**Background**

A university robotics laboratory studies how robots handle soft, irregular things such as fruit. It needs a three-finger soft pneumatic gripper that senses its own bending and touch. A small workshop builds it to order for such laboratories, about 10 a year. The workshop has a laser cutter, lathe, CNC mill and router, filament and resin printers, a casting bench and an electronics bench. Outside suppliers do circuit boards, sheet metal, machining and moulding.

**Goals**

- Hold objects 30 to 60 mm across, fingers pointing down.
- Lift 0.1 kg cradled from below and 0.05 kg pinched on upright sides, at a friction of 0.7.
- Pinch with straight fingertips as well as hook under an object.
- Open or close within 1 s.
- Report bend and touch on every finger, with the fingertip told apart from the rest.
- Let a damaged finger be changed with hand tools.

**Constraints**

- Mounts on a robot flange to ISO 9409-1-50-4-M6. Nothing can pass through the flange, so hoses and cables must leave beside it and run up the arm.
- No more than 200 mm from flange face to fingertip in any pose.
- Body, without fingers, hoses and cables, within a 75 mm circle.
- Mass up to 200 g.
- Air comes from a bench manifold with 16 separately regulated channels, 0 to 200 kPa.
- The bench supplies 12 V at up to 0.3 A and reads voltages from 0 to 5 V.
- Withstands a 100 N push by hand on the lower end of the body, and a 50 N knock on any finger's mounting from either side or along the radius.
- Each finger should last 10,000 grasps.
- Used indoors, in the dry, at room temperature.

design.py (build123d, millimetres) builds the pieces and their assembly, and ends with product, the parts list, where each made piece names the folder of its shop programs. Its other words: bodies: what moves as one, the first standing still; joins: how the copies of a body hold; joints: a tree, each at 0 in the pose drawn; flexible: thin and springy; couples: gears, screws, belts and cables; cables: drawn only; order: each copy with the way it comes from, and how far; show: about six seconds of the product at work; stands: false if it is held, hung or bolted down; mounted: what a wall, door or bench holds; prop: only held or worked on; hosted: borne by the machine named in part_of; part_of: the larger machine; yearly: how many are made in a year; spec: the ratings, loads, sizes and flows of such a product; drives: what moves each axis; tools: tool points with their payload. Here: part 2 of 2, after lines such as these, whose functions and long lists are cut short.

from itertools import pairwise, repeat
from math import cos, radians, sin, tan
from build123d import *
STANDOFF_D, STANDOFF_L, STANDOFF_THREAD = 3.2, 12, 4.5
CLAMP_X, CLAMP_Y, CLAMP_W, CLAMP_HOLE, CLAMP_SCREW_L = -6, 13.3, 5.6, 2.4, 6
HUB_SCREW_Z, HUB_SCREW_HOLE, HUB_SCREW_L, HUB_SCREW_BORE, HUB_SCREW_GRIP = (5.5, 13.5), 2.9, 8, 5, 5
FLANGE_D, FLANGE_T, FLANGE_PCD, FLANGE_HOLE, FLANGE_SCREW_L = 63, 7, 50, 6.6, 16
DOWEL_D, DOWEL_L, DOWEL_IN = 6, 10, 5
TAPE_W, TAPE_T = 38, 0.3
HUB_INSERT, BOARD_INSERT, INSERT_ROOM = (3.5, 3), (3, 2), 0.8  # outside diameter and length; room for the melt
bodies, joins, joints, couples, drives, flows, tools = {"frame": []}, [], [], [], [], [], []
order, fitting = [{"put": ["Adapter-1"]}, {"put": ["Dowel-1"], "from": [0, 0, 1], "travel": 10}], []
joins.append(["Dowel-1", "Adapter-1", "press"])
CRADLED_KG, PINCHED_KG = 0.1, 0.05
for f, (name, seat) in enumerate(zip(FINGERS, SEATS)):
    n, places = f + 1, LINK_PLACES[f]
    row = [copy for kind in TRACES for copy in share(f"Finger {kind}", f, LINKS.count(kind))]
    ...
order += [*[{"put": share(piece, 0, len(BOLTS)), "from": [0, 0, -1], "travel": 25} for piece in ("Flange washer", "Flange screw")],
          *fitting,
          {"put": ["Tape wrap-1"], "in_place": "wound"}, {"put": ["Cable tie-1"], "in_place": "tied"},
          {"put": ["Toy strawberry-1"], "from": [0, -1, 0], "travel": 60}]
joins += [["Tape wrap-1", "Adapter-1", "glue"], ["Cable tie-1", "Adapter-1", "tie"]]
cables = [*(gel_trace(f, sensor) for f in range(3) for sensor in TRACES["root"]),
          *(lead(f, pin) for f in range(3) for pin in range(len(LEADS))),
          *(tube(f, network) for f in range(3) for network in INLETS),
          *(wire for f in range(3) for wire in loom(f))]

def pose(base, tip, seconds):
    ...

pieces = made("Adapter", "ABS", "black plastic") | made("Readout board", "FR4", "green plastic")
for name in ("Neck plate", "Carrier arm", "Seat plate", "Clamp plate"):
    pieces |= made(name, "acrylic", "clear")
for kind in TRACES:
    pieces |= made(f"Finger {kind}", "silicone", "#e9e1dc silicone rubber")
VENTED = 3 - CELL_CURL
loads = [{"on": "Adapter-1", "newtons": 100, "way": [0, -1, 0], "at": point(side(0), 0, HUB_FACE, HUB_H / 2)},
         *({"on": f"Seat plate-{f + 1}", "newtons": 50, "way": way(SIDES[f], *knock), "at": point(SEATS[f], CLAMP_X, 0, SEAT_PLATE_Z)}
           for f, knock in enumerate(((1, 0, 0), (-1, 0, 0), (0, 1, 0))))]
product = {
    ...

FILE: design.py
    "pieces": pieces | {
        "Tape wrap": {"bought": f"black cloth tape {TAPE_W} mm", "material": "fabric", "finish": "#1c1b19 paint", "grams": 1},
        "Cable tie": {"bought": "cable tie 2.5 x 100, nylon, 80 N", "material": "pa66", "finish": "black plastic", "grams": 0.3, "flexible": True},
        "Lead tie": {"bought": "cable tie 1.8 x 71, nylon, 35 N", "material": "pa66", "finish": "#c0281e plastic", "grams": 0.05},
        "Dowel": {"bought": f"grooved pin ISO 8745 {DOWEL_D} x {DOWEL_L}, half-length grooves", "material": "stainless steel 304", "finish": "stainless steel", "grams": 2.2},
        # The screws run free, with no locking patch. M6 take 1.4 N m, M2.5 0.07 and M2 0.03, for 15 MPa on the plastics;
        # a plastic-safe liquid thread lock sets after tightening.
        "Flange washer": {"bought": "ISO7089 M6", "finish": "stainless steel"},
        "Flange screw": {"bought": f"ISO4762 M6x{FLANGE_SCREW_L}", "finish": "stainless steel", "hosted": True},
        "Hub insert": {"bought": f"INSERT M2.5x{HUB_INSERT[1]}"},
        "Board insert": {"bought": f"INSERT M2x{BOARD_INSERT[1]}"},
        "Board screw": {"bought": "ISO7045 M2x3", "finish": "stainless steel"},
        "Hub screw": {"bought": f"ISO4762 M2.5x{HUB_SCREW_L}", "finish": "stainless steel"},
        "Seat screw": {"bought": f"ISO7045 M2x{CLAMP_SCREW_L}", "finish": "stainless steel"},
        "Clamp screw": {"bought": f"ISO7045 M2x{CLAMP_SCREW_L}", "finish": "stainless steel"},
        "Standoff": {"bought": f"round standoff M2 x {STANDOFF_L}, female-female, 3.2 outside, nickel-plated brass", "material": "brass", "finish": "stainless steel", "grams": 0.55,
                     "threads": [{"male": False, "d": 2, "pitch": 0.4, "from": [0, 0, a], "to": [0, 0, b]}
                                 for a, b in ((0, STANDOFF_THREAD), (STANDOFF_L, STANDOFF_L - STANDOFF_THREAD))]},
        "Socket": {"bought": "JST SH socket SM08B-SRSS-TB, 8 ways, 1 A 50 V", "finish": "#e8e0c8 plastic", "grams": 0.15},
        "Plug": {"bought": "JST SH keyed plug SHR-08V-S, 8 ways, 1 A 50 V", "finish": "white plastic", "grams": 0.1},
        "Gel terminal": {"bought": "ionogel ink, EMIM ethyl sulfate with 6% fumed silica", "material": "gel", "finish": "#e8806e plastic", "grams": 0.006},
        "Electrode": {"bought": "electrode needle 0.5 mm, nickel-plated stainless, gold tip", "material": "stainless steel 304", "finish": "stainless steel", "grams": 0.02},
        "Air needle": {"bought": "dispensing needle 22 gauge x 1/4 inch, Luer lock hub", "material": "PP", "finish": "#4a48b4 plastic", "grams": 0.25},
        "Luer coupling": {"bought": "male Luer lock to 1.6 mm barb, 7 bar", "material": "PA6", "finish": "#dcd4de plastic", "grams": 0.3},
        "Toy strawberry": {"bought": "toy strawberry, hollow", "material": "PP", "finish": "#b3161c plastic", "grams": 5, "prop": True}},
    "bodies": bodies,
    "joins": joins,
    "joints": joints,
    "couples": couples,
    "drives": drives,
    "tools": tools,
    "cables": cables,
    "order": order,
    "show": [pose(VENTED, 0, 1.2), pose(0, 0, 1.2), pose(VENTED, 0, 1), pose(-3.3, 10, 1.3), pose(0, 0, 1.3)],
    "spec": {"grams": 170, "payload_kg": {"cradled": CRADLED_KG, "pinched": PINCHED_KG},
             "volts": 12, "flows": flows, "loads": loads, "mates": [["Adapter-1", "PCD 50"]]},
    "stands": False,
    "mounted": ["Adapter-1"],
    "part_of": "robot arm with an ISO 9409-1-50-4-M6 flange",
}
